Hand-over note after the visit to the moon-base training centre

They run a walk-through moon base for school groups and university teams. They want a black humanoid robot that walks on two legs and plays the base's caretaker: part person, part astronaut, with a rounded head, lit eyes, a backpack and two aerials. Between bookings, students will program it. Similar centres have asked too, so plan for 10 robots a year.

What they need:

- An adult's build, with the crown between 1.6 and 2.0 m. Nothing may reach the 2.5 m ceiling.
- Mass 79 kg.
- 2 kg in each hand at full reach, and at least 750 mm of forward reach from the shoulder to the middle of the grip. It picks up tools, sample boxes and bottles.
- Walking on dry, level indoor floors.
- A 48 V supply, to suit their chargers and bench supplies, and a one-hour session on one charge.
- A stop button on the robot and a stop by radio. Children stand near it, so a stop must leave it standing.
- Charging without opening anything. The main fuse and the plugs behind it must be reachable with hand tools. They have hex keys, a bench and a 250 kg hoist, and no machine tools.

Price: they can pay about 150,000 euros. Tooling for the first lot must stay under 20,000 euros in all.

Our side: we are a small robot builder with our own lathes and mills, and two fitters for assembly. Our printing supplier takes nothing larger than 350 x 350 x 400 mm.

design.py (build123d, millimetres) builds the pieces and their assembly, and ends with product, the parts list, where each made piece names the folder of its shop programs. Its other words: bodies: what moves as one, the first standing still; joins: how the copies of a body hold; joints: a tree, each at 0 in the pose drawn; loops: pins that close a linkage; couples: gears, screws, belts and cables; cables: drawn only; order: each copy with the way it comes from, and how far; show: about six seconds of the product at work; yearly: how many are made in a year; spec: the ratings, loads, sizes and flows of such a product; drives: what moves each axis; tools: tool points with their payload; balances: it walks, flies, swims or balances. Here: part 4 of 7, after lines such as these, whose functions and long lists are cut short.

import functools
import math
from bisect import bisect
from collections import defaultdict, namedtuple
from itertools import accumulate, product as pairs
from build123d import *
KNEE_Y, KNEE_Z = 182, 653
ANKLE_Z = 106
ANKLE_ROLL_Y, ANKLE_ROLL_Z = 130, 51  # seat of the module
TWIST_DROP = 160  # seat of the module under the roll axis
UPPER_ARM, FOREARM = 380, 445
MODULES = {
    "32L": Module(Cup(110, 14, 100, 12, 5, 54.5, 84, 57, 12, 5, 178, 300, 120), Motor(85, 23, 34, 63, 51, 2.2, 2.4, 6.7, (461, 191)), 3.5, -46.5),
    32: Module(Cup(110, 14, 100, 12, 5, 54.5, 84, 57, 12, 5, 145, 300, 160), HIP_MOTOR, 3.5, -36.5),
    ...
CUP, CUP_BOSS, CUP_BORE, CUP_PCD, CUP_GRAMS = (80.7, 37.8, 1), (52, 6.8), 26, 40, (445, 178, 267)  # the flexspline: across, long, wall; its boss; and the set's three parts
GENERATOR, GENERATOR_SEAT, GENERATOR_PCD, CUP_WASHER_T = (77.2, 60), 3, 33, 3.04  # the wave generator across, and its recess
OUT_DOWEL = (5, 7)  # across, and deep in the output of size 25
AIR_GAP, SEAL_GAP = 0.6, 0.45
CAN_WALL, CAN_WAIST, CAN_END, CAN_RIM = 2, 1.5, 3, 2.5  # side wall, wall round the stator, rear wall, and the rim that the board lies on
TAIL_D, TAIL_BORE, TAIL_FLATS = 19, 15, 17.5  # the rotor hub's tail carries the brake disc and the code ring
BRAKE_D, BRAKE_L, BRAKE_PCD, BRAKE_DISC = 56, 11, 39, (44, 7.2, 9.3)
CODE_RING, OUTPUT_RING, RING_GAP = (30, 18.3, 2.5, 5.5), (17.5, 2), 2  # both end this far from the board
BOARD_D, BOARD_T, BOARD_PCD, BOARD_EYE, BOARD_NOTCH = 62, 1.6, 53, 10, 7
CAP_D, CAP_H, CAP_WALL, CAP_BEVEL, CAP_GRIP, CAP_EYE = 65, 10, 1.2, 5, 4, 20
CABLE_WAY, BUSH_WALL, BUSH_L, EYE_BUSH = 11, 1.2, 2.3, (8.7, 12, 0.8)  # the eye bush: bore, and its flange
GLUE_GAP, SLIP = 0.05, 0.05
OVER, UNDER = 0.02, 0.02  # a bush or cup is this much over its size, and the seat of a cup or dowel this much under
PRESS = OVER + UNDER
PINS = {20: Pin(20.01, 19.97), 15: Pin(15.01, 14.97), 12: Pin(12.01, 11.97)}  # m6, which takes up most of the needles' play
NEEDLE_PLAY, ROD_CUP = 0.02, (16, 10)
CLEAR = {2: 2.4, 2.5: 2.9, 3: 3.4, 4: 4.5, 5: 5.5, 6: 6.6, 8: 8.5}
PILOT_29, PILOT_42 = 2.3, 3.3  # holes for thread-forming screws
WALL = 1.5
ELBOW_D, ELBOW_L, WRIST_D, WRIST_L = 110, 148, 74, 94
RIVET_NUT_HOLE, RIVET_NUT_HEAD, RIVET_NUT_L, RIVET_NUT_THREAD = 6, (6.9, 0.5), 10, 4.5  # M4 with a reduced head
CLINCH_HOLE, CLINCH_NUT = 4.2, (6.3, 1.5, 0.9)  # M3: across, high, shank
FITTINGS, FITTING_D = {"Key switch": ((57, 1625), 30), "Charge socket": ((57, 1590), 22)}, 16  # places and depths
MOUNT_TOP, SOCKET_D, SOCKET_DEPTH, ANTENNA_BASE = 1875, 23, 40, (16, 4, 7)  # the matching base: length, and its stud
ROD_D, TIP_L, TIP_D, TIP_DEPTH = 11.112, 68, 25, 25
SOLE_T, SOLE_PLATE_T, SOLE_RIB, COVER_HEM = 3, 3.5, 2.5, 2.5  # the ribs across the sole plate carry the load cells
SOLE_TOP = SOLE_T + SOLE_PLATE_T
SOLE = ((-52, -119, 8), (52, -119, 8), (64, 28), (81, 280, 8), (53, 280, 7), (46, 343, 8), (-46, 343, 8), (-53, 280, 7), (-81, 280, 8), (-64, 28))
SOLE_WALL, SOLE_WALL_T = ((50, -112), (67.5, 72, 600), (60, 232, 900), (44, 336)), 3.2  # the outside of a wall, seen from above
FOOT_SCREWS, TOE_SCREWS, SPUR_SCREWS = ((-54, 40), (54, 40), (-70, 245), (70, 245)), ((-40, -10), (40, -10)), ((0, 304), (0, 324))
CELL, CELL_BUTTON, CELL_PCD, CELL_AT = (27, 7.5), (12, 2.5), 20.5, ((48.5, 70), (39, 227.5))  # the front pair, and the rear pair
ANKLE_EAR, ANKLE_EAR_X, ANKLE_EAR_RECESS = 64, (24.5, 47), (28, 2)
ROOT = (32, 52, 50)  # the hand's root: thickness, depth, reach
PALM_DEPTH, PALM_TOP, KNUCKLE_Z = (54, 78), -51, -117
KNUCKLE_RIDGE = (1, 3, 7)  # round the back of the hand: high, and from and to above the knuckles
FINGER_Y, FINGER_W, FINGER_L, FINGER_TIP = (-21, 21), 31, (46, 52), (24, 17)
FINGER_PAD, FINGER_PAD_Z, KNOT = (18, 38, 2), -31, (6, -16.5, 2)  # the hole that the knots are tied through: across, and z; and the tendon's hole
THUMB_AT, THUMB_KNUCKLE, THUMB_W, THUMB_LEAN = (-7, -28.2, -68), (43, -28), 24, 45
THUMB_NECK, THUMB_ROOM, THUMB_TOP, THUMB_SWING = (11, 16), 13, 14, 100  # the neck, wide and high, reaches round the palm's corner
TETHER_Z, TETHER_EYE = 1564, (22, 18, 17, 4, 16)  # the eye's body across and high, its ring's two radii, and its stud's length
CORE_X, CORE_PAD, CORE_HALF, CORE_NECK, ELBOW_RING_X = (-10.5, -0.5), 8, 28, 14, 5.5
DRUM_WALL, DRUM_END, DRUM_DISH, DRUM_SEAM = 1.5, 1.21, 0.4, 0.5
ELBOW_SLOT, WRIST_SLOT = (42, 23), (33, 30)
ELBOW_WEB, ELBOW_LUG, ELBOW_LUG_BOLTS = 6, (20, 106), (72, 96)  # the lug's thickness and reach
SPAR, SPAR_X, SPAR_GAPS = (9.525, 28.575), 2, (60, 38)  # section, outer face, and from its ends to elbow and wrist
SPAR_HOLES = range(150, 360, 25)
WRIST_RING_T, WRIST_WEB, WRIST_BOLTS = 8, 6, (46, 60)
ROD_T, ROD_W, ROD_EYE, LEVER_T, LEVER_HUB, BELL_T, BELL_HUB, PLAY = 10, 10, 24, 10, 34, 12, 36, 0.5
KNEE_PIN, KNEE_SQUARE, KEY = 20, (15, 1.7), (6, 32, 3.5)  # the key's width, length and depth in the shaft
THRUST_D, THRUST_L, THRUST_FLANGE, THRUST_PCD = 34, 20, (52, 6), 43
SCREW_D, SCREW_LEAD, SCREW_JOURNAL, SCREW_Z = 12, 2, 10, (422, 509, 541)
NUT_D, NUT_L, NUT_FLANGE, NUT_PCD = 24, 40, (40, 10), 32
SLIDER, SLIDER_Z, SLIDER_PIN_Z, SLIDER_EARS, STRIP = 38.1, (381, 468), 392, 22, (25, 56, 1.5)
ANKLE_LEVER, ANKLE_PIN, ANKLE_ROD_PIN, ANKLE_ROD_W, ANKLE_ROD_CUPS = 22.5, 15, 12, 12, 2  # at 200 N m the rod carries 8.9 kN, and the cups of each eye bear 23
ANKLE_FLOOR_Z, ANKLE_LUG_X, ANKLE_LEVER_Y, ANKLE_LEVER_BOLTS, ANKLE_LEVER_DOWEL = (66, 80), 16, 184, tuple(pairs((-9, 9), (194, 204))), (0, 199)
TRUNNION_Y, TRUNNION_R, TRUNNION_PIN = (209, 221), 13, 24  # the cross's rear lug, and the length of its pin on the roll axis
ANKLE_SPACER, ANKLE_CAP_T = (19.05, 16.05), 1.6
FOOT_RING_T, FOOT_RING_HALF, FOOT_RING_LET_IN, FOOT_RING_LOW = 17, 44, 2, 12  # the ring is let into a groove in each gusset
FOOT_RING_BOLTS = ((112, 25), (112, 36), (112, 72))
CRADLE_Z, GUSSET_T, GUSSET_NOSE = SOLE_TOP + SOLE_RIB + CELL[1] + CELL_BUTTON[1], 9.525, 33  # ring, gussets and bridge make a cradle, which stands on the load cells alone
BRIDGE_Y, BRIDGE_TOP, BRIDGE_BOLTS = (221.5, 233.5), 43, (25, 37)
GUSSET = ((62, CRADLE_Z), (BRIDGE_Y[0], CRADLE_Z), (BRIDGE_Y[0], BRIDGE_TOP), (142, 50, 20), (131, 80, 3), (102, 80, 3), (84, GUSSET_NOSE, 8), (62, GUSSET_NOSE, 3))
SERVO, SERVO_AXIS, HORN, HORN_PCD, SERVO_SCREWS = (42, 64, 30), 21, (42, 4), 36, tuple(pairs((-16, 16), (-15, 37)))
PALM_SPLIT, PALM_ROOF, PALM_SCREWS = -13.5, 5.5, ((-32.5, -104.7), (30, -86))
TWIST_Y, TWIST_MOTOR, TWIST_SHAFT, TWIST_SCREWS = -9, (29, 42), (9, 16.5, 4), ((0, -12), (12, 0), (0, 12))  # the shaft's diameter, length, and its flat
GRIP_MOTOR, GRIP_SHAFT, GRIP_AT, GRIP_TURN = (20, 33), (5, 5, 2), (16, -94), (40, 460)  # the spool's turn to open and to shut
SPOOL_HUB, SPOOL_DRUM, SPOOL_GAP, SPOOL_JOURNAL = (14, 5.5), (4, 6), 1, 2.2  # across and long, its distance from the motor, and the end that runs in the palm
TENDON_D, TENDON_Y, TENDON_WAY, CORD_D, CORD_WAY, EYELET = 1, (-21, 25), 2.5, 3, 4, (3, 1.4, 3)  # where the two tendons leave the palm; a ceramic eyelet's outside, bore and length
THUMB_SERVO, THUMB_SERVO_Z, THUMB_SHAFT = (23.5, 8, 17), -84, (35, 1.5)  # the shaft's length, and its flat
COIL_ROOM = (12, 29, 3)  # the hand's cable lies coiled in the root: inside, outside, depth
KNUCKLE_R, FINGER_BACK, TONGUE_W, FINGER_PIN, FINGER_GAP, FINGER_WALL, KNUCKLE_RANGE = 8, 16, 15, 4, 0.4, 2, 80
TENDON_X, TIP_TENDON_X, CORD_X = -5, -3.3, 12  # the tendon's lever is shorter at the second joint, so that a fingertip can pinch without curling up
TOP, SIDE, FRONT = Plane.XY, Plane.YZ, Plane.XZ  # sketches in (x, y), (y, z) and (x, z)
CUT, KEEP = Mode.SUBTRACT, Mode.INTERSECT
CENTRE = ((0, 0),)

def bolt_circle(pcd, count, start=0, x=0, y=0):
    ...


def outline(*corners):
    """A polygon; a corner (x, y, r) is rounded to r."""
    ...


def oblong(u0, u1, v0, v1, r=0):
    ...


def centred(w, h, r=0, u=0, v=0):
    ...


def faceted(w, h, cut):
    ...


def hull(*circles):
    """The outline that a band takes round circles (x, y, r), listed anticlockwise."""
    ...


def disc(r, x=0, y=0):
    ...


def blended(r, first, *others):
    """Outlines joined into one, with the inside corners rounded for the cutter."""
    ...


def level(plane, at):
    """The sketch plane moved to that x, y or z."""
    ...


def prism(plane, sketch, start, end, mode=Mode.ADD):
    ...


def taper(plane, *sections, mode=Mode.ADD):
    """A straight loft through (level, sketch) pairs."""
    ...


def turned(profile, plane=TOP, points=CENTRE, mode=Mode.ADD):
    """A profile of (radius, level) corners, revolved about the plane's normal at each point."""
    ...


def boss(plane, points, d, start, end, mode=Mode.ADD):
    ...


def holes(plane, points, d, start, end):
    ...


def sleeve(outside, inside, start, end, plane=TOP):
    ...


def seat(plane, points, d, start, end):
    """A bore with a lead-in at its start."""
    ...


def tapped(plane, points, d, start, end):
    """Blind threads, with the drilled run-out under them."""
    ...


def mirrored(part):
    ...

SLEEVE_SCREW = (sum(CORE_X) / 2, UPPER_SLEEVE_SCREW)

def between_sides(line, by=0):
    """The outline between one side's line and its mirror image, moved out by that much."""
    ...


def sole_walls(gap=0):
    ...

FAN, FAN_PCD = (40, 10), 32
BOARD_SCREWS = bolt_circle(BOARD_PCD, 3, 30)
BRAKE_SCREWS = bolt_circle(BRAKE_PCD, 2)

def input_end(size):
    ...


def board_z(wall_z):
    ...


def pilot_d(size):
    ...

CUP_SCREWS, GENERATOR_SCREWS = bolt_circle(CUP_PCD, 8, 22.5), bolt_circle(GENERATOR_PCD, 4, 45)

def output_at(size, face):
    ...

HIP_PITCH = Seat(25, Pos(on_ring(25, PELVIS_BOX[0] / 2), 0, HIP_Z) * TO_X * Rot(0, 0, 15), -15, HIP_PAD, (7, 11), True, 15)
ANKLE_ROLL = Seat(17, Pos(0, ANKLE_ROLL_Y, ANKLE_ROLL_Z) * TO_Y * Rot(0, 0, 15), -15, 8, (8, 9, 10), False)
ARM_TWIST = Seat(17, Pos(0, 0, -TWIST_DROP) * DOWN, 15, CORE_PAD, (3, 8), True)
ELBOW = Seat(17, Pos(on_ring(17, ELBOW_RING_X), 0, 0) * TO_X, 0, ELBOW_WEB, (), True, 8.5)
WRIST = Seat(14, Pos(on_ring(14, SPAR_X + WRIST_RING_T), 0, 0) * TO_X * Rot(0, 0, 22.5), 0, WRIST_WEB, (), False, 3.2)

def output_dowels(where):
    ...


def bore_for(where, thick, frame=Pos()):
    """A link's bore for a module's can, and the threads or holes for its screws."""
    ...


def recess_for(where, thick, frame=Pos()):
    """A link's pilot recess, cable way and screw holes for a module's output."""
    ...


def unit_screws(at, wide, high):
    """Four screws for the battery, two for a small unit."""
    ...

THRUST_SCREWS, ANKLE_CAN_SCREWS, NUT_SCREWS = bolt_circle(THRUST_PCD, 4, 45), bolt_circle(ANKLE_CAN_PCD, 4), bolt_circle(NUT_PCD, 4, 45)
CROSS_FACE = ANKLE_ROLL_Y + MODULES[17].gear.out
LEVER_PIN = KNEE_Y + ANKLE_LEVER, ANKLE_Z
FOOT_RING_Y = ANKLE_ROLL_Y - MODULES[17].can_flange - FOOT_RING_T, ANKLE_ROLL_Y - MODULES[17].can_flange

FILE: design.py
CELL_Z = SOLE_TOP + SOLE_RIB
CELLS = [(side * x, y) for x, y in CELL_AT for side in (-1, 1)]
BRIDGE_SCREWS = list(pairs((-FOOT_RING_HALF - GUSSET_T / 2, FOOT_RING_HALF + GUSSET_T / 2), BRIDGE_BOLTS))
CELL_SCREWS = [p for x, y in CELLS for p in bolt_circle(CELL_PCD, 3, 90, x, y)]
COVER_SCREWS, COVER_SCREW_Z = FOOT_SCREWS + TOE_SCREWS + SPUR_SCREWS, SOLE_T + 1.5
SOLE_WINDOWS = ((-28, 28, -80, -30, 12), (-30, 30, -16, 36, 12), (-38, 38, 152, 209, 10), (-28, 28, 254, 282, 12))  # none lies under the roll module
SOLE_BAYS = ((-120, 51), (89, 209), (246, 340))  # the floor's bays before, between and behind the two ribs


def make_ankle_cross():
    """Borne at both ends of the roll axis, by the module's output and by the bridge, so the moment of ankle pitch is a pair of forces 85 apart."""
    (x0, x1), (low, high), r = ANKLE_EAR_X, ANKLE_FLOOR_Z, ANKLE_EAR / 2
    pad = MODULES[17].gear.face / 2 - 1
    with BuildPart() as cross:
        prism(SIDE, hull((KNEE_Y, ANKLE_Z, r), (CROSS_FACE, low, 0), (KNEE_Y + r, low, 0)), -x1, x1)
        prism(TOP, centred(2 * x0, 100, 0, 0, KNEE_Y), high, ANKLE_Z + r, CUT)
        prism(FRONT, blended(6.5, disc(pad, 0, ANKLE_ROLL_Z), oblong(-x1, x1, low, high)), CROSS_FACE, CROSS_FACE + ANKLE_ROLL.grip)
        prism(TOP, oblong(-TRUNNION_R, TRUNNION_R, KNEE_Y, TRUNNION_Y[1]), low, high)
        prism(FRONT, hull((0, ANKLE_ROLL_Z, TRUNNION_R), (TRUNNION_R, low, 0), (-TRUNNION_R, low, 0)), *TRUNNION_Y)  # the pad's screws are driven past this lug
        seat(FRONT, [(0, ANKLE_ROLL_Z)], PINS[ANKLE_PIN].seat, *TRUNNION_Y[::-1])
        recess_for(ANKLE_ROLL, ANKLE_ROLL.grip)
        for side in (-1, 1):
            holes(SIDE, [(KNEE_Y, ANKLE_Z)], ANKLE_EAR_RECESS[0], side * x1, side * (x1 - ANKLE_EAR_RECESS[1]))
            seat(SIDE, [(KNEE_Y, ANKLE_Z)], ANKLE_PIN + 6 - UNDER, side * (x1 - ANKLE_EAR_RECESS[1]), side * x0)  # HK1512
        holes(TOP, ANKLE_LEVER_BOLTS, CLEAR[5], low, high)
        seat(TOP, [ANKLE_LEVER_DOWEL], 6.03, high, low)
        for y, d, top in ((-18, 12, 14), (21, 16, 10)):
            holes(TOP, [(side * (x0 + x1) / 2, KNEE_Y + y) for side in (-1, 1)], d, low, ANKLE_Z + top)  # to save weight
    return cross.part


def make_ankle_cap():
    """Closes an ear. It stands clear of the pin's end, and stops the pin if that should creep."""
    with BuildPart() as cap:
        boss(TOP, CENTRE, ANKLE_EAR_RECESS[0] - 0.3, 0, ANKLE_CAP_T)
        holes(TOP, CENTRE, ANKLE_PIN + 2, 0, 0.5)
    return cap.part


def make_ankle_lever():
    floor, r = ANKLE_FLOOR_Z[1], SLIDER_EARS / 2
    with BuildPart() as lever:
        prism(SIDE, hull((*LEVER_PIN, r), (ANKLE_LEVER_Y, floor, 0), (LEVER_PIN[0] + r, floor, 0)), -ANKLE_LUG_X, ANKLE_LUG_X)
        prism(TOP, centred(ANKLE_ROD_CUPS * ROD_CUP[1] + PLAY, 60, 0, 0, LEVER_PIN[0]), ANKLE_Z - ROD_EYE / 2 - 0.5, ANKLE_Z + r, CUT)
        holes(SIDE, [LEVER_PIN], PINS[ANKLE_ROD_PIN].seat, -ANKLE_LUG_X, ANKLE_LUG_X)
        tapped(TOP, ANKLE_LEVER_BOLTS, 5, floor, floor + 11.5)
        seat(TOP, [ANKLE_LEVER_DOWEL], 6 - UNDER, floor, floor + 11)
    return lever.part


def make_foot_ring():
    half, top = FOOT_RING_HALF + FOOT_RING_LET_IN, ANKLE_ROLL_Z + MODULES[17].gear.od / 2
    with BuildPart() as ring:
        prism(FRONT, between_sides([(half - 22, FOOT_RING_LOW), (half, CRADLE_Z), (half, 80, 3), (16, top, 20)]), *FOOT_RING_Y)
        bore_for(ANKLE_ROLL, FOOT_RING_T)
        for side in (-1, 1):
            tapped(SIDE, FOOT_RING_BOLTS, 5, side * half, side * (half - 11))
    return ring.part


def make_gusset():
    """Lies from x = 0 to its thickness; its nose stands on a front load cell"""
    with BuildPart() as gusset:
        prism(SIDE, outline(*GUSSET), 0, GUSSET_T)
        holes(SIDE, FOOT_RING_BOLTS, CLEAR[5], 0, GUSSET_T)
        holes(SIDE, [(FOOT_RING_BOLTS[0][0] + 4, 54)], 22, 0, GUSSET_T)
        prism(SIDE, oblong(FOOT_RING_Y[0] - 0.02, FOOT_RING_Y[1] + 0.02, 0, 90), 0, FOOT_RING_LET_IN, CUT)
        holes(TOP, [(CELL_AT[0][0] - FOOT_RING_HALF, CELL_AT[0][1])], CLEAR[5], CRADLE_Z, GUSSET_NOSE)
        tapped(FRONT, [(GUSSET_T / 2, z) for z in BRIDGE_BOLTS], 5, BRIDGE_Y[0], BRIDGE_Y[0] - 14)
    return gusset.part


def make_mirrored_gusset():
    return mirrored(make_gusset())


def make_foot_bridge():
    """Holds the rear bearing of the roll axis, and stands on the rear load cells. It finds its place on the cross's pin before its screws are tightened"""
    half = FOOT_RING_HALF + GUSSET_T
    with BuildPart() as bridge:
        prism(FRONT, blended(8, oblong(-half, half, CRADLE_Z, BRIDGE_TOP, 2), disc(ANKLE_PIN, 0, ANKLE_ROLL_Z)), *BRIDGE_Y)
        seat(FRONT, [(0, ANKLE_ROLL_Z)], ANKLE_PIN + 6 - UNDER, *BRIDGE_Y[::-1])  # HK1512
        holes(FRONT, BRIDGE_SCREWS, CLEAR[5], *BRIDGE_Y)
        holes(TOP, CELLS[2:], CLEAR[5], CRADLE_Z, BRIDGE_TOP)
    return bridge.part


def make_sole_plate():
    """A tray that is stiff from toe to heel. Wherever the ground meets it, the load reaches the leg through the four cells"""
    walls, room = sole_walls(), between_sides(SOLE_WALL, -SOLE_WALL_T)
    with BuildPart() as plate:
        prism(TOP, outline(*SOLE), SOLE_T, SOLE_TOP)
        prism(TOP, between_sides(SOLE_WALL), SOLE_TOP, CELL_Z)
        for ends in SOLE_BAYS:
            bay = (room & oblong(-100, 100, *ends)).faces()[0]
            prism(TOP, bay.fillet_2d(7, [v for v in bay.vertices() if round(v.Y, 2) in ends]), SOLE_TOP, CELL_Z, CUT)
        add(walls)
        for window in SOLE_WINDOWS:
            prism(TOP, oblong(*window), SOLE_T, SOLE_TOP, CUT)
        holes(TOP, CELL_SCREWS, 3, SOLE_T, CELL_Z)
        holes(TOP, COVER_SCREWS, 3.2, SOLE_T, SOLE_TOP)
        holes(TOP, COVER_SCREWS, 6.2, SOLE_T, COVER_SCREW_Z)
    return plate.part


def make_sole():
    with BuildPart() as sole:
        prism(TOP, outline(*SOLE), 0, SOLE_T)
        for window in SOLE_WINDOWS:
            prism(TOP, oblong(*window), 0, SOLE_T, CUT)
        holes(TOP, COVER_SCREWS, 7, 0, SOLE_T)
    return sole.part


# ---------------------------------------------------------------- Arm: origin on the elbow or the wrist, +x outward
CORE_TOP = UPPER_ARM - TWIST_DROP - MODULES[17].gear.out
ELBOW_BORE, WRIST_BORE = ELBOW_D - 2 * DRUM_WALL, WRIST_D - 2 * DRUM_WALL
WRIST_SEAM = SPAR_X + WRIST_RING_T
ELBOW_COVER_L, WRIST_COVER_L = (ELBOW_L - DRUM_SEAM) / 2, WRIST_L / 2 + WRIST_SEAM
SPAR_Z = SPAR_GAPS[1] - FOREARM, -SPAR_GAPS[0]
SPAR_BOLTS = [(0, -z) for z in ELBOW_LUG_BOLTS] + [(0, z - FOREARM) for z in WRIST_BOLTS]


def make_arm_core():
    under, r = CORE_TOP - CORE_PAD, (ELBOW_BORE + 2 * PRESS) / 2
    stem = outline((-CORE_NECK, 0), (CORE_NECK, 0), (CORE_NECK, r + 12), (CORE_HALF, 136), (CORE_HALF, under), (-CORE_HALF, under), (-CORE_HALF, 136), (-CORE_NECK, r + 12))
    with BuildPart() as core:
        prism(TOP, centred(2 * CORE_HALF - 2, 2 * CORE_HALF), under, CORE_TOP)
        prism(SIDE, blended(10, stem, disc(r)), CORE_X[0], sum(CORE_X) / 2)
        prism(SIDE, blended(10, stem, disc(MODULES[17].gear.od / 2)), *CORE_X)
        boss(SIDE, CENTRE, MODULES[17].gear.od, CORE_X[1], ELBOW_RING_X)
        recess_for(ARM_TWIST, CORE_PAD + 12, Pos(0, 0, UPPER_ARM))
        prism(SIDE, hull((0, under - 16, 12), (0, 120, 10)), *CORE_X, CUT)  # cable way
        bore_for(ELBOW, ELBOW_RING_X - CORE_X[0])
        for side in (-1, 1):
            tapped(FRONT, [SLEEVE_SCREW], 3, side * CORE_HALF, side * (CORE_HALF - 7))
    return core.part


def drum_cover(across, long, slot):
    """A cup that is open toward z = 0, with a slot toward +x."""
    r, face = across / 2, long - DRUM_DISH
    with BuildPart() as cover:
        turned([(r, 0), (r, long - 1), (r - 1, long), (r - 6, long), (r - 6 - DRUM_DISH, face), (0, face), (0, face - DRUM_END), (r - DRUM_WALL, face - DRUM_END), (r - DRUM_WALL, 0.3), (r - DRUM_WALL + 0.3, 0)])
        prism(SIDE, oblong(-slot[0] / 2, slot[0] / 2, -10, slot[1], 4), 0, r, CUT)
    return cover.part


def make_elbow_cover():
    """The drum is parted in its middle, a half on each link"""
    return drum_cover(ELBOW_D, ELBOW_COVER_L, ELBOW_SLOT)


def make_wrist_cover():
    return drum_cover(WRIST_D, WRIST_COVER_L, WRIST_SLOT)


def make_elbow_crank():
    face, r, (thick, reach) = output_at(17, ELBOW_RING_X), (ELBOW_BORE + 2 * PRESS) / 2, ELBOW_LUG
    with BuildPart() as crank:
        boss(SIDE, CENTRE, 2 * r, face, face + ELBOW_WEB)
        prism(SIDE, disc(r) & oblong(-CORE_NECK, CORE_NECK, -reach, -44), SPAR_X, face)
        prism(SIDE, outline((-CORE_NECK, -reach, 8), (CORE_NECK, -reach, 8), (CORE_NECK, -44), (-CORE_NECK, -44)), SPAR_X, SPAR_X + thick)
        recess_for(ELBOW, ELBOW_WEB)
        holes(SIDE, bolt_circle(78, 6), 21, face, face + ELBOW_WEB)
        holes(SIDE, SPAR_BOLTS[:2], 5, SPAR_X, SPAR_X + thick)
    return crank.part


def make_forearm_spar():
    with BuildPart() as spar:
        prism(TOP, centred(*SPAR, 0, SPAR_X - SPAR[0] / 2), *SPAR_Z)
        holes(SIDE, SPAR_BOLTS, CLEAR[5], SPAR_X - SPAR[0], SPAR_X)
        holes(SIDE, [(0, -z) for z in SPAR_HOLES], 18, SPAR_X - SPAR[0], SPAR_X)
    return spar.part


def make_wrist_ring():
    with BuildPart() as ring:
        prism(SIDE, blended(3.5, oblong(2 - CORE_NECK, CORE_NECK - 2, 0, WRIST_BOLTS[1] + 8, 4), disc((WRIST_BORE + 2 * PRESS) / 2)), SPAR_X, WRIST_SEAM)
        bore_for(WRIST, WRIST_RING_T)
        holes(SIDE, [(0, z) for z in WRIST_BOLTS], 5, SPAR_X, WRIST_SEAM)
    return ring.part


ROOT_SCREW_Z = 6.5 - ROOT[2]


def make_wrist_drum():
    """The moving end of the wrist, with the left hand's root."""
    face, end, seam, r, (thick, deep, reach) = output_at(14, WRIST_SEAM), WRIST_L / 2, WRIST_SEAM + DRUM_SEAM, WRIST_D / 2, ROOT
    rim, root = disc(r).rotate(Axis.Z, 90), oblong(-deep / 2, deep / 2, -reach, -10)
    with BuildPart() as drum:
        prism(SIDE, root, -thick / 2, seam)
        prism(SIDE, blended(7, root, rim), seam, thick / 2)
        seat(TOP, [(0, TWIST_Y)], TWIST_SHAFT[0], -reach, MOTOR_TOP + TWIST_SHAFT[1] + 0.5)
        holes(SIDE, [(TWIST_Y, ROOT_SCREW_Z)], 4, 1, thick / 2)
        prism(TOP, (disc(COIL_ROOM[1] / 2) + oblong(0, thick, -8, 8) - disc(COIL_ROOM[0] / 2)).moved(Pos(0, TWIST_Y)), -reach, COIL_ROOM[2] - reach, CUT)
        prism(SIDE, disc(r + DRUM_SEAM).rotate(Axis.Z, 90), -thick / 2, seam, CUT)
        prism(SIDE, rim, thick / 2, end)
        holes(SIDE, CENTRE, WRIST_BORE, seam, face)
        holes(SIDE, CENTRE, WRIST_BORE - 4, face + WRIST_WEB, end)
        holes(SIDE, CENTRE, WRIST_BORE - 2, end - DRUM_END, end)
        recess_for(WRIST, WRIST_WEB)
        holes(SIDE, [(0, -30)], 6, face, face + WRIST_WEB)  # cable way
        holes(TOP, [(face - 6, 0)], 6, -r - 1, -30)
    return drum.part


def make_mirrored_wrist_drum():
    return mirror(make_wrist_drum(), FRONT)


def make_wrist_cap():
    with BuildPart() as cap:
        boss(TOP, CENTRE, WRIST_BORE - 2.3, 0, DRUM_END)
    return cap.part


# ---------------------------------------------------------------- Hand: origin on the wrist, the left hand's palm toward -x
KNUCKLE_ROOM = KNUCKLE_R + FINGER_GAP
PIN_BONDED, PIN_FREE = FINGER_PIN + 0.1, FINGER_PIN + 0.25
MOTOR_TOP = PALM_TOP - PALM_ROOF
MOTOR_END = MOTOR_TOP - TWIST_MOTOR[1]
SPOOL_END = GRIP_AT[1] - SPOOL_GAP - SPOOL_HUB[1] - SPOOL_DRUM[1]
TENDON_Z = SPOOL_END + (SPOOL_DRUM[1] + SPOOL_JOURNAL) / 2
GUIDE_R = (FINGER_PIN + TENDON_D) / 2
GUIDES = [(y - math.copysign(GUIDE_R, y), TENDON_Z - GUIDE_R) for y in TENDON_Y]  # the steel pins that turn the tendons down
GUIDE_L, EYELET_RISE, HOLLOW_Z = 20, KNUCKLE_R - 1, -12.5
THUMB_FRAME = Pos(THUMB_KNUCKLE[0], 0, THUMB_KNUCKLE[1]) * Rot(0, -THUMB_LEAN, 0)
THUMB_CORD, THUMB_CORD_Y = (2, THUMB_AT[2]), 7.5  # the hole in the palm's front where the thumb's cord is knotted, and the one where it enters the thumb


def finger_tongue(y, z, wide, tendon_x, aside=0):
    """The end of a link that the next one forks round."""
    holes(FRONT, [(0, z)], 2 * KNUCKLE_ROOM, y - wide / 2, y + wide / 2)
    prism(FRONT, oblong(-KNUCKLE_R - 1, 0, z - 1, z + KNUCKLE_ROOM), y - wide / 2, y + wide / 2, CUT)
    prism(FRONT, disc(KNUCKLE_R, 0, z) + oblong(-KNUCKLE_R, KNUCKLE_R, z, z + KNUCKLE_ROOM + 1), y - TONGUE_W / 2, y + TONGUE_W / 2)
    prism(FRONT, oblong(0, KNUCKLE_ROOM + 1, z + FINGER_GAP, z + KNUCKLE_ROOM + 1), y - TONGUE_W / 2, y + TONGUE_W / 2)
    holes(FRONT, [(0, z)], PIN_FREE, y - wide, y + wide)
    prism(FRONT, oblong(-KNUCKLE_ROOM, tendon_x + 1.7, z - KNUCKLE_R, z + EYELET_RISE), y - 1.7, y + aside + 1.7, CUT)  # groove of the tendon


def eyelet_seat(x, y, z):
    holes(TOP, [(x, y)], EYELET[0] + 0.1, z, z + EYELET[2])


def finger_fork():
    half = TONGUE_W / 2 + 0.25
    boss(FRONT, CENTRE, 2 * KNUCKLE_R, 2 - FINGER_W / 2, FINGER_W / 2 - 2)
    holes(FRONT, CENTRE, 2 * KNUCKLE_ROOM, -half, half)
    prism(FRONT, oblong(-KNUCKLE_ROOM, 0, -KNUCKLE_ROOM, 0), -half, half, CUT)
    holes(FRONT, CENTRE, PIN_BONDED, -FINGER_W / 2, FINGER_W / 2)


def finger_section(wide, thick=KNUCKLE_R + FINGER_BACK):
    return faceted(thick, wide, 1.5).moved(Pos(thick / 2 - KNUCKLE_R, 0))


def finger_hollow(wide, thick=KNUCKLE_R + FINGER_BACK):
    return oblong(1.5 * FINGER_WALL - KNUCKLE_R, thick - KNUCKLE_R - FINGER_WALL, FINGER_WALL - wide / 2, wide / 2 - FINGER_WALL, 1.5)


def make_finger_base():
    """Origin on its first pin."""
    end = -FINGER_L[0]
    with BuildPart() as link:
        prism(TOP, finger_section(FINGER_W), FINGER_GAP + end, -FINGER_GAP)
        finger_fork()
        finger_tongue(0, end, FINGER_W, TIP_TENDON_X)
        prism(TOP, finger_hollow(FINGER_W), HOLLOW_Z, end + EYELET_RISE + EYELET[2] + 1, CUT)
        holes(TOP, [(CORD_X, 0)], CORD_WAY, end, 0)  # ways of the elastic cord and the tendon
        holes(TOP, [(TENDON_X, 0)], TENDON_WAY, 2 * HOLLOW_Z, 0)
        holes(TOP, [(TIP_TENDON_X, 0)], TENDON_WAY, end + EYELET_RISE, 2 * HOLLOW_Z)
        eyelet_seat(TENDON_X, 0, -KNUCKLE_ROOM - EYELET[2])
        eyelet_seat(TIP_TENDON_X, 0, end + EYELET_RISE)
    return link.part


def make_finger_tip():
    with BuildPart() as link:
        taper(TOP, (-FINGER_L[1], finger_section(*FINGER_TIP)), (-KNUCKLE_ROOM - 2, finger_section(FINGER_W)), (-FINGER_GAP, finger_section(FINGER_W)))
        finger_fork()
        taper(TOP, (FINGER_WALL - FINGER_L[1], finger_hollow(*FINGER_TIP)), (HOLLOW_Z, finger_hollow(FINGER_W - 0.5, KNUCKLE_R + FINGER_BACK - 0.5)), mode=CUT)
        holes(TOP, [(TIP_TENDON_X, 0)], KNOT[2], KNOT[1], 0)  # tendon and cord end in stopper knots, which are tied through a hole under the pad
        holes(TOP, [(CORD_X - 0.5, 0)], CORD_WAY - 0.5, HOLLOW_Z - 1, 0)
        holes(SIDE, [(0, KNOT[1])], KNOT[0], -KNUCKLE_R, 0)
        prism(SIDE, centred(FINGER_PAD[0] + 0.3, FINGER_PAD[1] + 0.3, 3, 0, FINGER_PAD_Z), -KNUCKLE_R, FINGER_PAD[2] / 2 - KNUCKLE_R, CUT)
    return link.part


def make_finger_pad():
    with BuildPart() as pad:
        prism(TOP, centred(*FINGER_PAD[:2], 3), 0, FINGER_PAD[2])
    return pad.part


def flatted(d, flat):
    return disc(d / 2) & oblong(-d, flat, -d, d)


def make_thumb_base():
    """Origin on its upright shaft; it reaches toward +x, and its tip curls toward -x."""
    (wide, high), long = THUMB_NECK, 60
    with BuildPart() as end:
        prism(TOP, finger_section(THUMB_W), FINGER_GAP, long)
        finger_tongue(0, 0, FINGER_W, TIP_TENDON_X)
    with BuildPart() as room:
        prism(Plane(THUMB_FRAME), finger_hollow(THUMB_W), -HOLLOW_Z, long)
        prism(TOP, oblong(THUMB_ROOM + 5, long, -long, long), -long, THUMB_TOP - FINGER_WALL, KEEP)
    with BuildPart() as link:
        add(end.part.moved(THUMB_FRAME))
        prism(TOP, oblong(THUMB_ROOM, long, -long, long), -long, THUMB_TOP, KEEP)
        prism(TOP, hull((0, 0, wide / 2), (THUMB_ROOM + 5, 0, wide / 2)), -high / 2, high / 2)
        add(room.part, mode=CUT)
        prism(TOP, flatted(PIN_BONDED, THUMB_SHAFT[1] + 0.05), -high / 2, high / 2, CUT)
        holes(Plane(THUMB_FRAME), [(TIP_TENDON_X, 0)], TENDON_WAY, EYELET_RISE, 1 - HOLLOW_Z)  # ways of the two cords
        holes(Plane(THUMB_FRAME), [(CORD_X, 0)], CORD_WAY, 0, 1 - HOLLOW_Z)
        holes(SIDE, [(side * THUMB_CORD_Y, 0) for side in (-1, 1)], CORD_WAY - 0.2, THUMB_ROOM, THUMB_ROOM + 6)
    return link.part


def palm_outline(wall=0, low=KNUCKLE_Z + FINGER_GAP):
    top, bottom = PALM_DEPTH[0] / 2 - wall, PALM_DEPTH[1] / 2 - wall
    return outline((-bottom, low), (bottom, low), (bottom, KNUCKLE_Z + 14), (top, PALM_TOP), (-top, PALM_TOP), (-bottom, KNUCKLE_Z + 14))

def thumb_notch():
    """Where the thumb's neck swings through the palm's corner"""
    (x, y, z), (wide, high) = THUMB_AT, THUMB_NECK
    prism(TOP, hull((x, y, wide / 2 + FINGER_GAP), (x - 20, y + 4.2, wide / 2 + FINGER_GAP), (x - 20, y - 20, 1), (x, y - 20, wide / 2 + FINGER_GAP)), z - high / 2 - 0.3, z + high / 2 + 0.3, CUT)


def make_palm_left():
    back, floor, (x, y, z), (long, thick, high) = ROOT[0] / 2, KNUCKLE_Z + KNUCKLE_ROOM + 2.5, THUMB_AT, THUMB_SERVO
    screws, motor_y, (proud, *ridge) = [(u, TWIST_Y + v) for u, v in TWIST_SCREWS], TWIST_Y - TWIST_MOTOR[0] / 2 - 0.2, KNUCKLE_RIDGE
    with BuildPart() as room:
        prism(SIDE, palm_outline(2, floor) & oblong(-50, 50, floor, MOTOR_TOP), PALM_SPLIT, back - 2)
        prism(SIDE, oblong(TWIST_Y + TWIST_MOTOR[0] / 2 + 2, 50, GRIP_AT[1] + 2, GRIP_AT[1] + 20), 0, back, CUT)  # cradle of the grip motor
        boss(TOP, [(0, GRIP_AT[0])], GRIP_MOTOR[0] + 0.1, GRIP_AT[1], GRIP_AT[1] + GRIP_MOTOR[1] + 0.5)
        holes(SIDE, PALM_SCREWS, 7, PALM_SPLIT, back)
        boss(TOP, [(0, TWIST_Y)], TWIST_MOTOR[0] + 0.1, MOTOR_END - 0.2, MOTOR_TOP)  # the twist motor lies in a trough in the back and one in the lid
        prism(TOP, oblong(-3, 8, GRIP_AT[0] - 5, GRIP_AT[0] + 5), floor, SPOOL_END + SPOOL_JOURNAL, CUT)  # bears the spool's end
        for u, v in GUIDES:  # ribs that bear the guide pins on both sides of the tendon
            for ends in ((PALM_SPLIT, TENDON_X - 2), (0, PALM_SPLIT + GUIDE_L + 1.5)):
                prism(SIDE, oblong(u - 3.3, u + 3.3, floor, v + 3.5), *ends, CUT)
        prism(SIDE, oblong(-50, y + thick / 2, floor, THUMB_SERVO_Z), PALM_SPLIT, back, CUT)  # seat of the thumb's servo
    with BuildPart() as palm:
        prism(SIDE, palm_outline(), PALM_SPLIT, back)
        chamfer(palm.faces().sort_by(Axis.X)[-1].edges(), 1.5)
        prism(TOP, oblong(0, back + proud, -PALM_DEPTH[1] / 2 - proud, PALM_DEPTH[1] / 2 + proud, 3), *(KNUCKLE_Z + rise for rise in ridge))
        add(room.part, mode=CUT)
        prism(FRONT, oblong(-back, 0, KNUCKLE_Z, KNUCKLE_Z + KNUCKLE_ROOM), -50, 50, CUT)
        for finger, tendon in zip(FINGER_Y, TENDON_Y):
            finger_tongue(finger, KNUCKLE_Z, FINGER_W + 1, TENDON_X, tendon - finger)
            holes(TOP, [(TENDON_X, tendon)], TENDON_WAY, KNUCKLE_Z + EYELET_RISE, floor)
            eyelet_seat(TENDON_X, tendon, KNUCKLE_Z + EYELET_RISE)
            holes(TOP, [(CORD_X, finger)], CORD_WAY - 0.5, KNUCKLE_Z - KNUCKLE_R, floor)
        holes(SIDE, GUIDES, PIN_BONDED, PALM_SPLIT, PALM_SPLIT + GUIDE_L)
        prism(TOP, oblong(x - 5.5, x + 5.5, y - 5.5, motor_y, 4), THUMB_SERVO_Z + 2, PALM_TOP)  # the notch leaves two lugs of it, for the thumb's shaft
        thumb_notch()
        holes(TOP, [(x, y)], PIN_FREE, THUMB_SERVO_Z + 2, PALM_TOP)
        prism(SIDE, oblong(y - thick / 2 - 0.05, y + thick / 2, THUMB_SERVO_Z - high - 0.05, THUMB_SERVO_Z + 2), PALM_SPLIT, x + long - thick / 2 + 0.05, CUT)
        holes(FRONT, [THUMB_CORD], TENDON_WAY, -50, -26)
        for y_of, d, low, top in ((TWIST_Y, TWIST_SHAFT[0] + 0.6, MOTOR_TOP, PALM_TOP), (GRIP_AT[0], SPOOL_DRUM[0] + 0.2, SPOOL_END - 0.3, SPOOL_END + SPOOL_JOURNAL)):  # both go in from the lid's side
            prism(TOP, hull((-20, y_of, d / 2), (0, y_of, d / 2)), low, top, CUT)
        holes(TOP, screws, CLEAR[2.5], MOTOR_TOP, PALM_TOP)
        holes(TOP, screws, 5, MOTOR_TOP + 3, PALM_TOP)
        holes(SIDE, PALM_SCREWS, PILOT_29, PALM_SPLIT, PALM_SPLIT + 9)
        prism(TOP, oblong(PALM_SPLIT - 2, -6.5, TWIST_Y, 15, 2), MOTOR_TOP, PALM_TOP, CUT)  # cable way
    return palm.part


def make_palm_right():
    return mirrored(make_palm_left())


def make_palm_lid_left():
    with BuildPart() as lid:
        prism(SIDE, palm_outline(0, KNUCKLE_Z + KNUCKLE_ROOM), -ROOT[0] / 2, PALM_SPLIT)
        holes(SIDE, PALM_SCREWS, 3.2, -ROOT[0] / 2, PALM_SPLIT)
        holes(TOP, [(0, TWIST_Y)], TWIST_MOTOR[0] + 0.1, MOTOR_END - 0.2, MOTOR_TOP + 0.2)
        thumb_notch()
    return lid.part


def make_palm_lid_right():
    return mirrored(make_palm_lid_left())


def make_spool():
    """The tendons are tied through the hole in the hub and wind on the drum; a set screw bears on the shaft's flat"""
    (hub, wide), (drum, long) = SPOOL_HUB, SPOOL_DRUM
    with BuildPart() as spool:
        boss(TOP, CENTRE, hub, 0, wide)
        boss(TOP, CENTRE, drum, wide, wide + long)
        holes(TOP, CENTRE, GRIP_SHAFT[0] + 0.1, 0, GRIP_SHAFT[1] - SPOOL_GAP + 0.1)
        holes(SIDE, [(0, wide / 2 - 0.5)], 2.5, 0, hub / 2)
        holes(TOP, [(-4.7, 0)], 2.4, 0, wide)
    return spool.part


# ---------------------------------------------------------------- Bought parts, drawn by their outsides
def make_reducer_housing(size):
    g = MODULES[size].gear
    body, shaft, pocket = g.body / 2, g.shaft / 2 + SEAL_GAP, g.face / 2 + SEAL_GAP
    with BuildPart() as housing:
        turned([(shaft, -g.depth), (body - 0.8, -g.depth), (body, 0.8 - g.depth), (body, 0), (g.od / 2, 0), (g.od / 2, g.flange), (body, g.flange), (body, g.out - 1), (pocket, g.out - 1), (pocket, 2), (shaft, 2)])
        holes(TOP, bolt_circle(g.pcd, g.holes), CLEAR[g.screw], 0, g.flange)
    return housing.part


def make_reducer_output(size):
    g = MODULES[size].gear
    shaft, recess = g.shaft / 2 + SEAL_GAP, pilot_d(size) / 2
    with BuildPart() as output:
        turned([(shaft, 2.3), (g.face / 2, 2.3), (g.face / 2, g.out), (recess, g.out), (recess, g.out - 1), (shaft, g.out - 1)])
        holes(TOP, bolt_circle(g.out_pcd, g.out_holes), g.out_screw, g.out - 1.5 * g.out_screw, g.out)
        if size == 25:
            holes(TOP, output_dowels(HIP_PITCH._replace(clock=0)), OUT_DOWEL[0] + OVER, g.out - OUT_DOWEL[1], g.out)
    return output.part


def make_reducer_input(size):
    g, low = MODULES[size].gear, input_end(size)
    with BuildPart() as shaft:
        turned([(g.bore / 2, low), (g.input / 2, low), (g.input / 2, -g.depth - 0.4), (g.shaft / 2, -g.depth - 0.4), (g.shaft / 2, g.out + 1), (g.bore / 2, g.out + 1)])
        holes(TOP, bolt_circle(g.in_pcd, 6), 3, low, low + 4.5)
    return shaft.part


def make_circular_spline():
    g = MODULES[32].gear
    with BuildPart() as ring:
        sleeve(g.od, CUP[0] + 0.7, 0, g.flange)
        holes(TOP, bolt_circle(g.pcd, g.holes), CLEAR[g.screw], 0, g.flange)
    return ring.part


def make_flexspline():
    (across, long, wall), (hub, thick), r = CUP, CUP_BOSS, CUP[0] / 2
    with BuildPart() as cup:
        turned([(r, 0), (r, long - 4), (r - 3.5, long - 0.5), (hub / 2, long - 0.5), (hub / 2, long), (CUP_BORE / 2, long), (CUP_BORE / 2, long - thick), (hub / 2, long - thick), (hub / 2, long - 0.5 - wall), (r - 4, long - 0.5 - wall),
                (r - wall, long - 4.5), (r - wall, 0)])
        holes(TOP, CUP_SCREWS, CLEAR[6], long - thick, long)
    return cup.part


def make_wave_generator():
    (across, recess), top = GENERATOR, MODULES[32].gear.flange
    with BuildPart() as plug:
        turned([(CUP_BORE / 2, GENERATOR_SEAT), (recess / 2, GENERATOR_SEAT), (recess / 2, 0.3), (across / 2, 0.3), (across / 2, top), (CUP_BORE / 2, top)])
        holes(TOP, GENERATOR_SCREWS, CLEAR[3], GENERATOR_SEAT, top)
    return plug.part


def make_race(outside, inside, long, outer):
    """One ring of a bearing; its rolling row is drawn as a rib on the inner ring."""
    middle, way = (outside + inside) / 4, 0.02 if outer else -0.02
    row = [(middle + rib + way, z) for rib, z in ((-0.5, 0), (-0.5, long / 4 - way), (1, long / 4 - way), (1, 3 * long / 4 + way), (-0.5, 3 * long / 4 + way), (-0.5, long))]
    with BuildPart() as ring:
        turned([*row, *(((outside if outer else inside) / 2, z) for z in (long, 0))])
    return ring.part


def make_stator(m):
    """z = 0 on the stack's rear face."""
    tall, outer, inner = (m.length - m.stack) / 2, m.od / 2 - m.rim, m.gap_d / 2 + 1.3
    end = [(m.gap_d / 2, 0), (inner, 0), (inner, 1 - tall), (inner + 1, -tall), (outer - 1, -tall), (outer, 1 - tall), (outer, 0), (m.od / 2, 0)]
    with BuildPart() as stator:
        turned([*end, *((r, m.stack - z) for r, z in end[::-1])])
    return stator.part


def make_rotor(m):
    with BuildPart() as rotor:
        sleeve(m.gap_d - 2 * AIR_GAP, m.bore, -2, m.stack + 2)
    return rotor.part


def make_brake():
    across, low, high = BRAKE_DISC
    with BuildPart() as brake:
        turned([(16, 0), (BRAKE_D / 2, 0), (BRAKE_D / 2, BRAKE_L), (11, BRAKE_L), (11, high + 0.2), (across / 2 + 0.3, high + 0.2), (across / 2 + 0.3, low - 0.2), (16, low - 0.2)])
        prism(TOP, oblong(-30, 30, across / 2 + 0.2, BRAKE_D), 0, BRAKE_L, CUT)
        holes(TOP, BRAKE_SCREWS, 3, 0, 5)
    return brake.part


def make_brake_disc():
    with BuildPart() as plate:
        boss(TOP, CENTRE, *BRAKE_DISC)
        prism(TOP, disc((TAIL_D + 0.1) / 2) & centred(30, TAIL_FLATS + 0.1), *BRAKE_DISC[1:], CUT)
    return plate.part


def make_code_ring():
    across, eye, step, long = CODE_RING
    with BuildPart() as ring:
        turned([(eye / 2, 0), (across / 2, 0), (across / 2, long), ((TAIL_D + GLUE_GAP) / 2, long), ((TAIL_D + GLUE_GAP) / 2, step), (eye / 2, step)])
    return ring.part


def make_ring(outside, inside, long):
    """Bushes, needle bearings, the cable tube's bearing, standoffs and the output's magnet ring."""
    with BuildPart() as ring:
        sleeve(outside, inside, 0, long)
    return ring.part


def make_pin(d, long):
    with BuildPart() as pin:
        turned([(0, 0), (d / 2 - 0.4, 0), (d / 2, 0.4), (d / 2, long - 0.4), (d / 2 - 0.4, long), (0, long)])
    return pin.part


def make_key():
    with BuildPart() as key:
        prism(TOP, centred(KEY[1], KEY[0]), 0, KEY[0])
        chamfer(key.edges().filter_by(Axis.X), 0.3)
    return key.part


def make_thrust_bearing():
    """z = 0 under the flange."""
    (across, thick), low = THRUST_FLANGE, THRUST_FLANGE[1] - THRUST_L
    with BuildPart() as outer:
        turned([(10.2, low), (THRUST_D / 2, low), (THRUST_D / 2, 0), (across / 2, 0), (across / 2, thick), (10.2, thick), (10.2, -1), (13.2, -1), (13.2, low + 7), (10.2, low + 7)])
        holes(TOP, THRUST_SCREWS, CLEAR[4], 0, thick)
    return outer.part


def make_thrust_race():
    thick, low = THRUST_FLANGE[1], THRUST_FLANGE[1] - THRUST_L
    with BuildPart() as inner:
        turned([(SCREW_JOURNAL / 2, low), (10.15, low), (10.15, low + 7.03), (13.15, low + 7.03), (13.15, -1.03), (10.15, -1.03), (10.15, thick), (SCREW_JOURNAL / 2, thick)])
    return inner.part


def make_roller_screw():
    low, shoulder, top = SCREW_Z
    with BuildPart() as screw:
        turned([(0, low), (SCREW_D / 2, low), (SCREW_D / 2, shoulder), (SCREW_JOURNAL / 2, shoulder), (SCREW_JOURNAL / 2, top), (2.5, top), (2.5, top - 10), (0, top - 10)])
    return screw.part


def make_roller_nut():
    """z = 0 under the flange."""
    across, thick = NUT_FLANGE
    with BuildPart() as nut:
        turned([(SCREW_D / 2 + 0.05, thick - NUT_L), (NUT_D / 2, thick - NUT_L), (NUT_D / 2, 0), (across / 2, 0), (across / 2, thick), (SCREW_D / 2 + 0.05, thick)])
        holes(TOP, NUT_SCREWS, CLEAR[4], 0, thick)
    return nut.part


def make_slab(wide, long, thick):
    """Slideway strips, and potted electronics that are bonded on."""
    with BuildPart() as slab:
        prism(TOP, centred(wide, long), 0, thick)
    return slab.part


def make_eye_bush():
    """z = 0 on the board's underside."""
    (bore, across, thick), r = EYE_BUSH, (BOARD_EYE + PRESS) / 2
    with BuildPart() as bush:
        turned([(bore / 2, -0.3, 0.3), (r, -0.3), (r, BOARD_T), (across / 2, BOARD_T), (across / 2, BOARD_T + thick), (bore / 2, BOARD_T + thick, 0.7)])
    return bush.part


def make_load_cell():
    """z = 0 on the sole plate; the cradle is screwed to its button."""
    (across, high), top = CELL, CELL[1] + CELL_BUTTON[1]
    with BuildPart() as cell:
        turned([(0, 0), (across / 2, 0), (across / 2, high), (CELL_BUTTON[0] / 2, high), (CELL_BUTTON[0] / 2, top), (0, top)])
        holes(TOP, bolt_circle(CELL_PCD, 3, 90), CLEAR[3], 0, high)
        holes(TOP, CENTRE, 5, top - 8, top)
    return cell.part


def make_antenna_base():
    long, stud, reach = ANTENNA_BASE
    with BuildPart() as base:
        boss(TOP, CENTRE, ROD_D, 0, long)
        boss(TOP, CENTRE, stud, long, long + reach)
    return base.part


def make_tether_eye():
    """z = 0 under its body; its ring lies toward +y."""
    across, high, ring, wire, stud = TETHER_EYE
    with BuildPart() as eye:
        turned([(0, -stud), (4, -stud), (4, 0), (across / 2, 0), (across / 2, high + 2, 2), (0, high + 2)])
        with Locations((0, ring + 5, high - wire)):
            Torus(ring, wire, rotation=(0, 0, 90))
    return eye.part


def make_nut():
    """M8."""
    with BuildPart() as nut:
        prism(TOP, outline(*bolt_circle(15, 6)), 0, 6.8)
        holes(TOP, CENTRE, 8, 0, 6.8)
    return nut.part


def make_servo():
    """Origin on the horn's face."""
    wide, long, high = SERVO
    with BuildPart() as case:
        prism(TOP, oblong(-wide / 2, wide / 2, -SERVO_AXIS, long - SERVO_AXIS, 4), -HORN[1] - high, -HORN[1])
        turned([(0, -16), (9.1, -16), (9.1, -11.9), (7.05, -11.9), (7.05, 0), (0, 0)], mode=CUT)
        holes(TOP, SERVO_SCREWS, 2.5, -HORN[1] - high, 6 - HORN[1] - high)
    return case.part


def make_horn():
    under = 0.2 - HORN[1]
    with BuildPart() as horn:
        turned([(0, -15.95), (9, -15.95), (9, -11.95), (7, -11.95), (7, under), (HORN[0] / 2, under), (HORN[0] / 2, 0), (0, 0)])
        holes(TOP, bolt_circle(HORN_PCD, 8), 2.5, under, 0)
    return horn.part


def make_gear_motor(d, long, shaft, screws=()):
    """Origin on the face that the shaft leaves."""
    with BuildPart() as case:
        turned([(0, -long), (d / 2, -long), (d / 2, 0), (shaft / 2 + 0.03, 0), (shaft / 2 + 0.03, -5.97), (shaft / 2 + 1.05, -5.97), (shaft / 2 + 1.05, -9.03), (0, -9.03)])
        for point in screws:
            holes(TOP, [point], 2.5, -4, 0)
    return case.part


def make_gear_shaft(d, long, flat, start):
    with BuildPart() as shaft:
        turned([(0, -9), (d / 2 + 1, -9), (d / 2 + 1, -6), (d / 2 - 0.01, -6), (d / 2 - 0.01, long), (0, long)])
        prism(TOP, oblong(flat, d, -d, d), start, long, CUT)
    return shaft.part


def make_thumb_servo():
    """Origin on its top, in the output's axis."""
    long, thick, high = THUMB_SERVO
    with BuildPart() as case:
        prism(TOP, oblong(-thick / 2, long - thick / 2, -thick / 2, thick / 2, 1), -high, 0)
        turned([(0, -6.03), (3.45, -6.03), (3.45, -3.97), (2.93, -3.97), (2.93, 0), (0, 0)], mode=CUT)
    return case.part


def make_thumb_servo_output():
    with BuildPart() as hub:
        turned([(0, -6), (3.4, -6), (3.4, -4), (2.9, -4), (2.9, 1.5), (0, 1.5)])
        prism(TOP, flatted(FINGER_PIN + 0.04, THUMB_SHAFT[1] + 0.02), -3, 1.5, CUT)
    return hub.part


def make_thumb_shaft():
    with BuildPart() as shaft:
        prism(TOP, flatted(FINGER_PIN, THUMB_SHAFT[1]), 0, THUMB_SHAFT[0])
    return shaft.part


def make_unit(wide, high, deep):
    """A case on z = 0, with threads in its back and a keyed socket on its face."""
    with BuildPart() as case:
        prism(TOP, centred(wide, high, 3), 0, deep - 4)
        chamfer(case.faces().sort_by(Axis.Z)[0].edges(), 1.5)
        prism(TOP, centred(min(wide - 12, 30), 12, 1), deep - 4, deep)
        prism(TOP, centred(min(wide - 12, 30) - 3, 9) - centred(2, 3, 0, 0, 4), deep - 7, deep, CUT)
        holes(TOP, unit_screws((0, 0), wide, high), 4, 0, 7)
    return case.part


def make_fan():
    side, thick = FAN
    with BuildPart() as fan:
        prism(TOP, centred(side, side, 3), 0, thick)
        holes(TOP, CENTRE, side - 2, 0, thick)
        boss(TOP, CENTRE, 20, 0, thick)
        for k in range(5):
            prism(TOP, oblong(9, 19.5, -1.5, 1.5).moved(Rot(0, 0, 72 * k)), 1, thick - 1)
        holes(TOP, list(pairs((-FAN_PCD / 2, FAN_PCD / 2), repeat=2)), 3.4, 0, thick)
    return fan.part


def make_stop_button():
    """Origin on the panel's face."""
    with BuildPart() as button:
        turned([(0, -47), (10, -47), (10, -13), (11, -13), (11, 0), (14.75, 0), (14.75, 11), (9, 11), (9, 24), (15, 24), (15, 39, 5), (0, 39)])
    return button.part


def make_fitting(deep):
    """A switch or socket in a threaded barrel. Origin on the panel's face."""
    r = FITTING_D / 2
    with BuildPart() as barrel:
        turned([(0, -deep), (r - 1, -deep), (r - 1, -12), (r, -12), (r, 0), (r + 2, 0), (r + 2, 1.5), (r + 1, 2.5), (r - 2, 2.5), (r - 2, 1), (0, 1)])
    return barrel.part


def make_panel_nut(d, across, long):
    with BuildPart() as nut:
        sleeve(across, d, -WALL - long, -WALL)
    return nut.part


def make_rivet_nut():
    """As sold, with z = 0 under its head."""
    (across, thick), r, neck = RIVET_NUT_HEAD, (RIVET_NUT_HOLE - 0.1) / 2, RIVET_NUT_THREAD - RIVET_NUT_L
    with BuildPart() as nut:
        turned([(2, -RIVET_NUT_L), (r - 0.4, -RIVET_NUT_L), (r, 0.4 - RIVET_NUT_L), (r, 0), (across / 2, 0), (across / 2, thick), (2.35, thick), (2.35, neck), (2, neck)])
    return nut.part


def make_clinch_nut():
    across, high, shank = CLINCH_NUT
    with BuildPart() as nut:
        turned([(1.5, -shank), (CLINCH_HOLE / 2, -shank), (CLINCH_HOLE / 2, 0), (across / 2, 0), (across / 2, high), (1.5, high)])
    return nut.part


def make_lens(d, long):
    """A sensor in a round case, with its glass on z = 0."""
    with BuildPart() as case:
        turned([(0, -long), (d / 2, -long), (d / 2, 0), (d / 2 - 3, 0), (d / 2 - 4, -1.5), (d / 6, 0, d / 2), (0, 0)])
    return case.part


HEADS = {"ISO4762": {2.5: (4.5, 2.5), 3: (5.5, 3), 4: (7, 4), 5: (8.5, 5), 6: (10, 6)}, "ISO7380": {3: (5.7, 1.65), 4: (7.6, 2.2), 5: (9.5, 2.75)},
         "TAPPING": {2.9: (5.5, 2.4), 4.2: (8, 3.5)}, "ISO4026": {2.5: (2.5, 0), 4: (4, 0)}}


def make_screw(standard, d, long):
    across, high = HEADS[standard][d]
    point = 0.8 * d if standard == "TAPPING" else 0.12 * d
    crown = {"ISO4762": [(across / 2, high)], "ISO7380": [(across / 2, 0.15 * high), (0.2 * across, high)], "TAPPING": [(across / 2, 0.58 * high), (0.33 * across, high)], "ISO4026": []}[standard]
    with BuildPart() as screw:
        turned([(0, -long), (max(d / 2 - point, 0.1 * d), -long), (d / 2, point - long), (d / 2, 0), (across / 2, 0), *crown, (0, high)])
        prism(TOP, outline(*bolt_circle((0.9 if standard == "ISO4762" else 0.6) * d, 6)), high - 0.4 * d, high, CUT)
    return screw.part


# ---------------------------------------------------------------- What goes where, on which body, and in which order
PLACES, BODIES, SCREWS = defaultdict(list), defaultdict(list, pelvis=[]), {}
ORDER, JOINS, JOINTS, LOOPS, COUPLES, DRIVES, TOOLS, CABLES = ([] for _ in range(8))
HOME = Pos()
X, Y, Z = Vector(1, 0, 0), Vector(0, 1, 0), Vector(0, 0, 1)
CAP, BUTTON, TAPPING, GRUB = "ISO4762", "ISO7380", "TAPPING", "ISO4026"


def point(frame, *at):
    return [round(v, 3) for v in (frame * Pos(*at)).position]


def toward(frame, way):
    return [round(v, 6) for v in (frame * Pos(way)).position - frame.position]


def spots(frame, plane, points, at, way=1):
    """Places on a sketch plane whose z points along that way of the plane's x, y or z."""
    over = way * (-1 if plane is FRONT else 1) < 0
    return [frame * level(plane, at).location * Pos(u, v) * Rot(180 * over, 0, 0) for u, v in points]


def copy(body, piece, place):
    PLACES[piece].append(place)
    BODIES[body].append(f"{piece}-{len(PLACES[piece])}")
    return BODIES[body][-1]


class Bench:
    """The steps of one sub-assembly."""

    def __init__(self, name):
        self.name, self.steps = name, []

    def step(self, names, frame=HOME, way=None, travel=0):
        self.steps.append({"put": list(names), **({"from": toward(frame, way), "travel": travel} if way is not None and self.steps else {})})

    def put(self, body, piece, place, way=Z, travel=40, **joins):
        """One piece or several like ones, all coming along that way of the first one's place."""
        places = place if isinstance(place, list) else [place]
        names = [copy(body, piece, at) for at in places]
        self.step(names, places[0], way, travel)
        JOINS.extend([name, other, kind] for kind, other in joins.items() for name in names)
        return names[0]

    def screw(self, body, standard, d, long, places, singly=False):
        """Screws in metal go in with medium threadlocker, which is listed as no join"""
        name = {CAP: f"Cap screw M{d}", BUTTON: f"Button screw M{d}", TAPPING: f"Tapping screw {d}", GRUB: f"Set screw M{d}"}[standard] + f"x{long}"
        SCREWS[name] = standard, d, long
        for some in [[at] for at in places] if singly else [places]:
            self.put(body, name, some, Z, long + 2)

    def take(self, other, frame=HOME, way=Z, travel=0):
        ORDER.append({"group": other.name, "steps": other.steps})
        self.step(["@" + other.name], frame, way, travel)


def hinge(name, on, moves, frame, axis, limits=None, pose=0):
    """Limits count from the upright stance."""
    JOINTS.append({"name": name, "type": "hinge", "on": on, "moves": moves, "at": point(frame), "axis": toward(frame, axis), **({"range": [v - pose for v in limits]} if limits else {})})


def close_can(bench, body, frame, wall_z, cap=True, bush=True):
    rear = frame * Pos(0, 0, board_z(wall_z)) * Rot(0, 180, 0)
    board = bench.put(body, "Driver board", rear, Z, 15)
    if bush:
        bench.put(body, "Eye bush", rear, Z, 5, press=board)
    if cap:
        bench.put(body, "Driver cap", rear, Z, 15)
    bench.screw(body, CAP, 3, 10 if cap else 6, spots(rear, TOP, BOARD_SCREWS, BOARD_T + CAP_GRIP * cap))


def motor_name(m):
    return f"{m.od}x{m.stack}"


def fit_brake(case, on, rotor, at, wall_z):
    case.step([copy(on, "Brake", at * Pos(0, 0, wall_z)), copy(rotor, "Brake disc", at * Pos(0, 0, wall_z))], at, Z, 70)
    case.screw(on, BUTTON, 3, 6, spots(at, TOP, BRAKE_SCREWS, wall_z - CAN_END, -1))
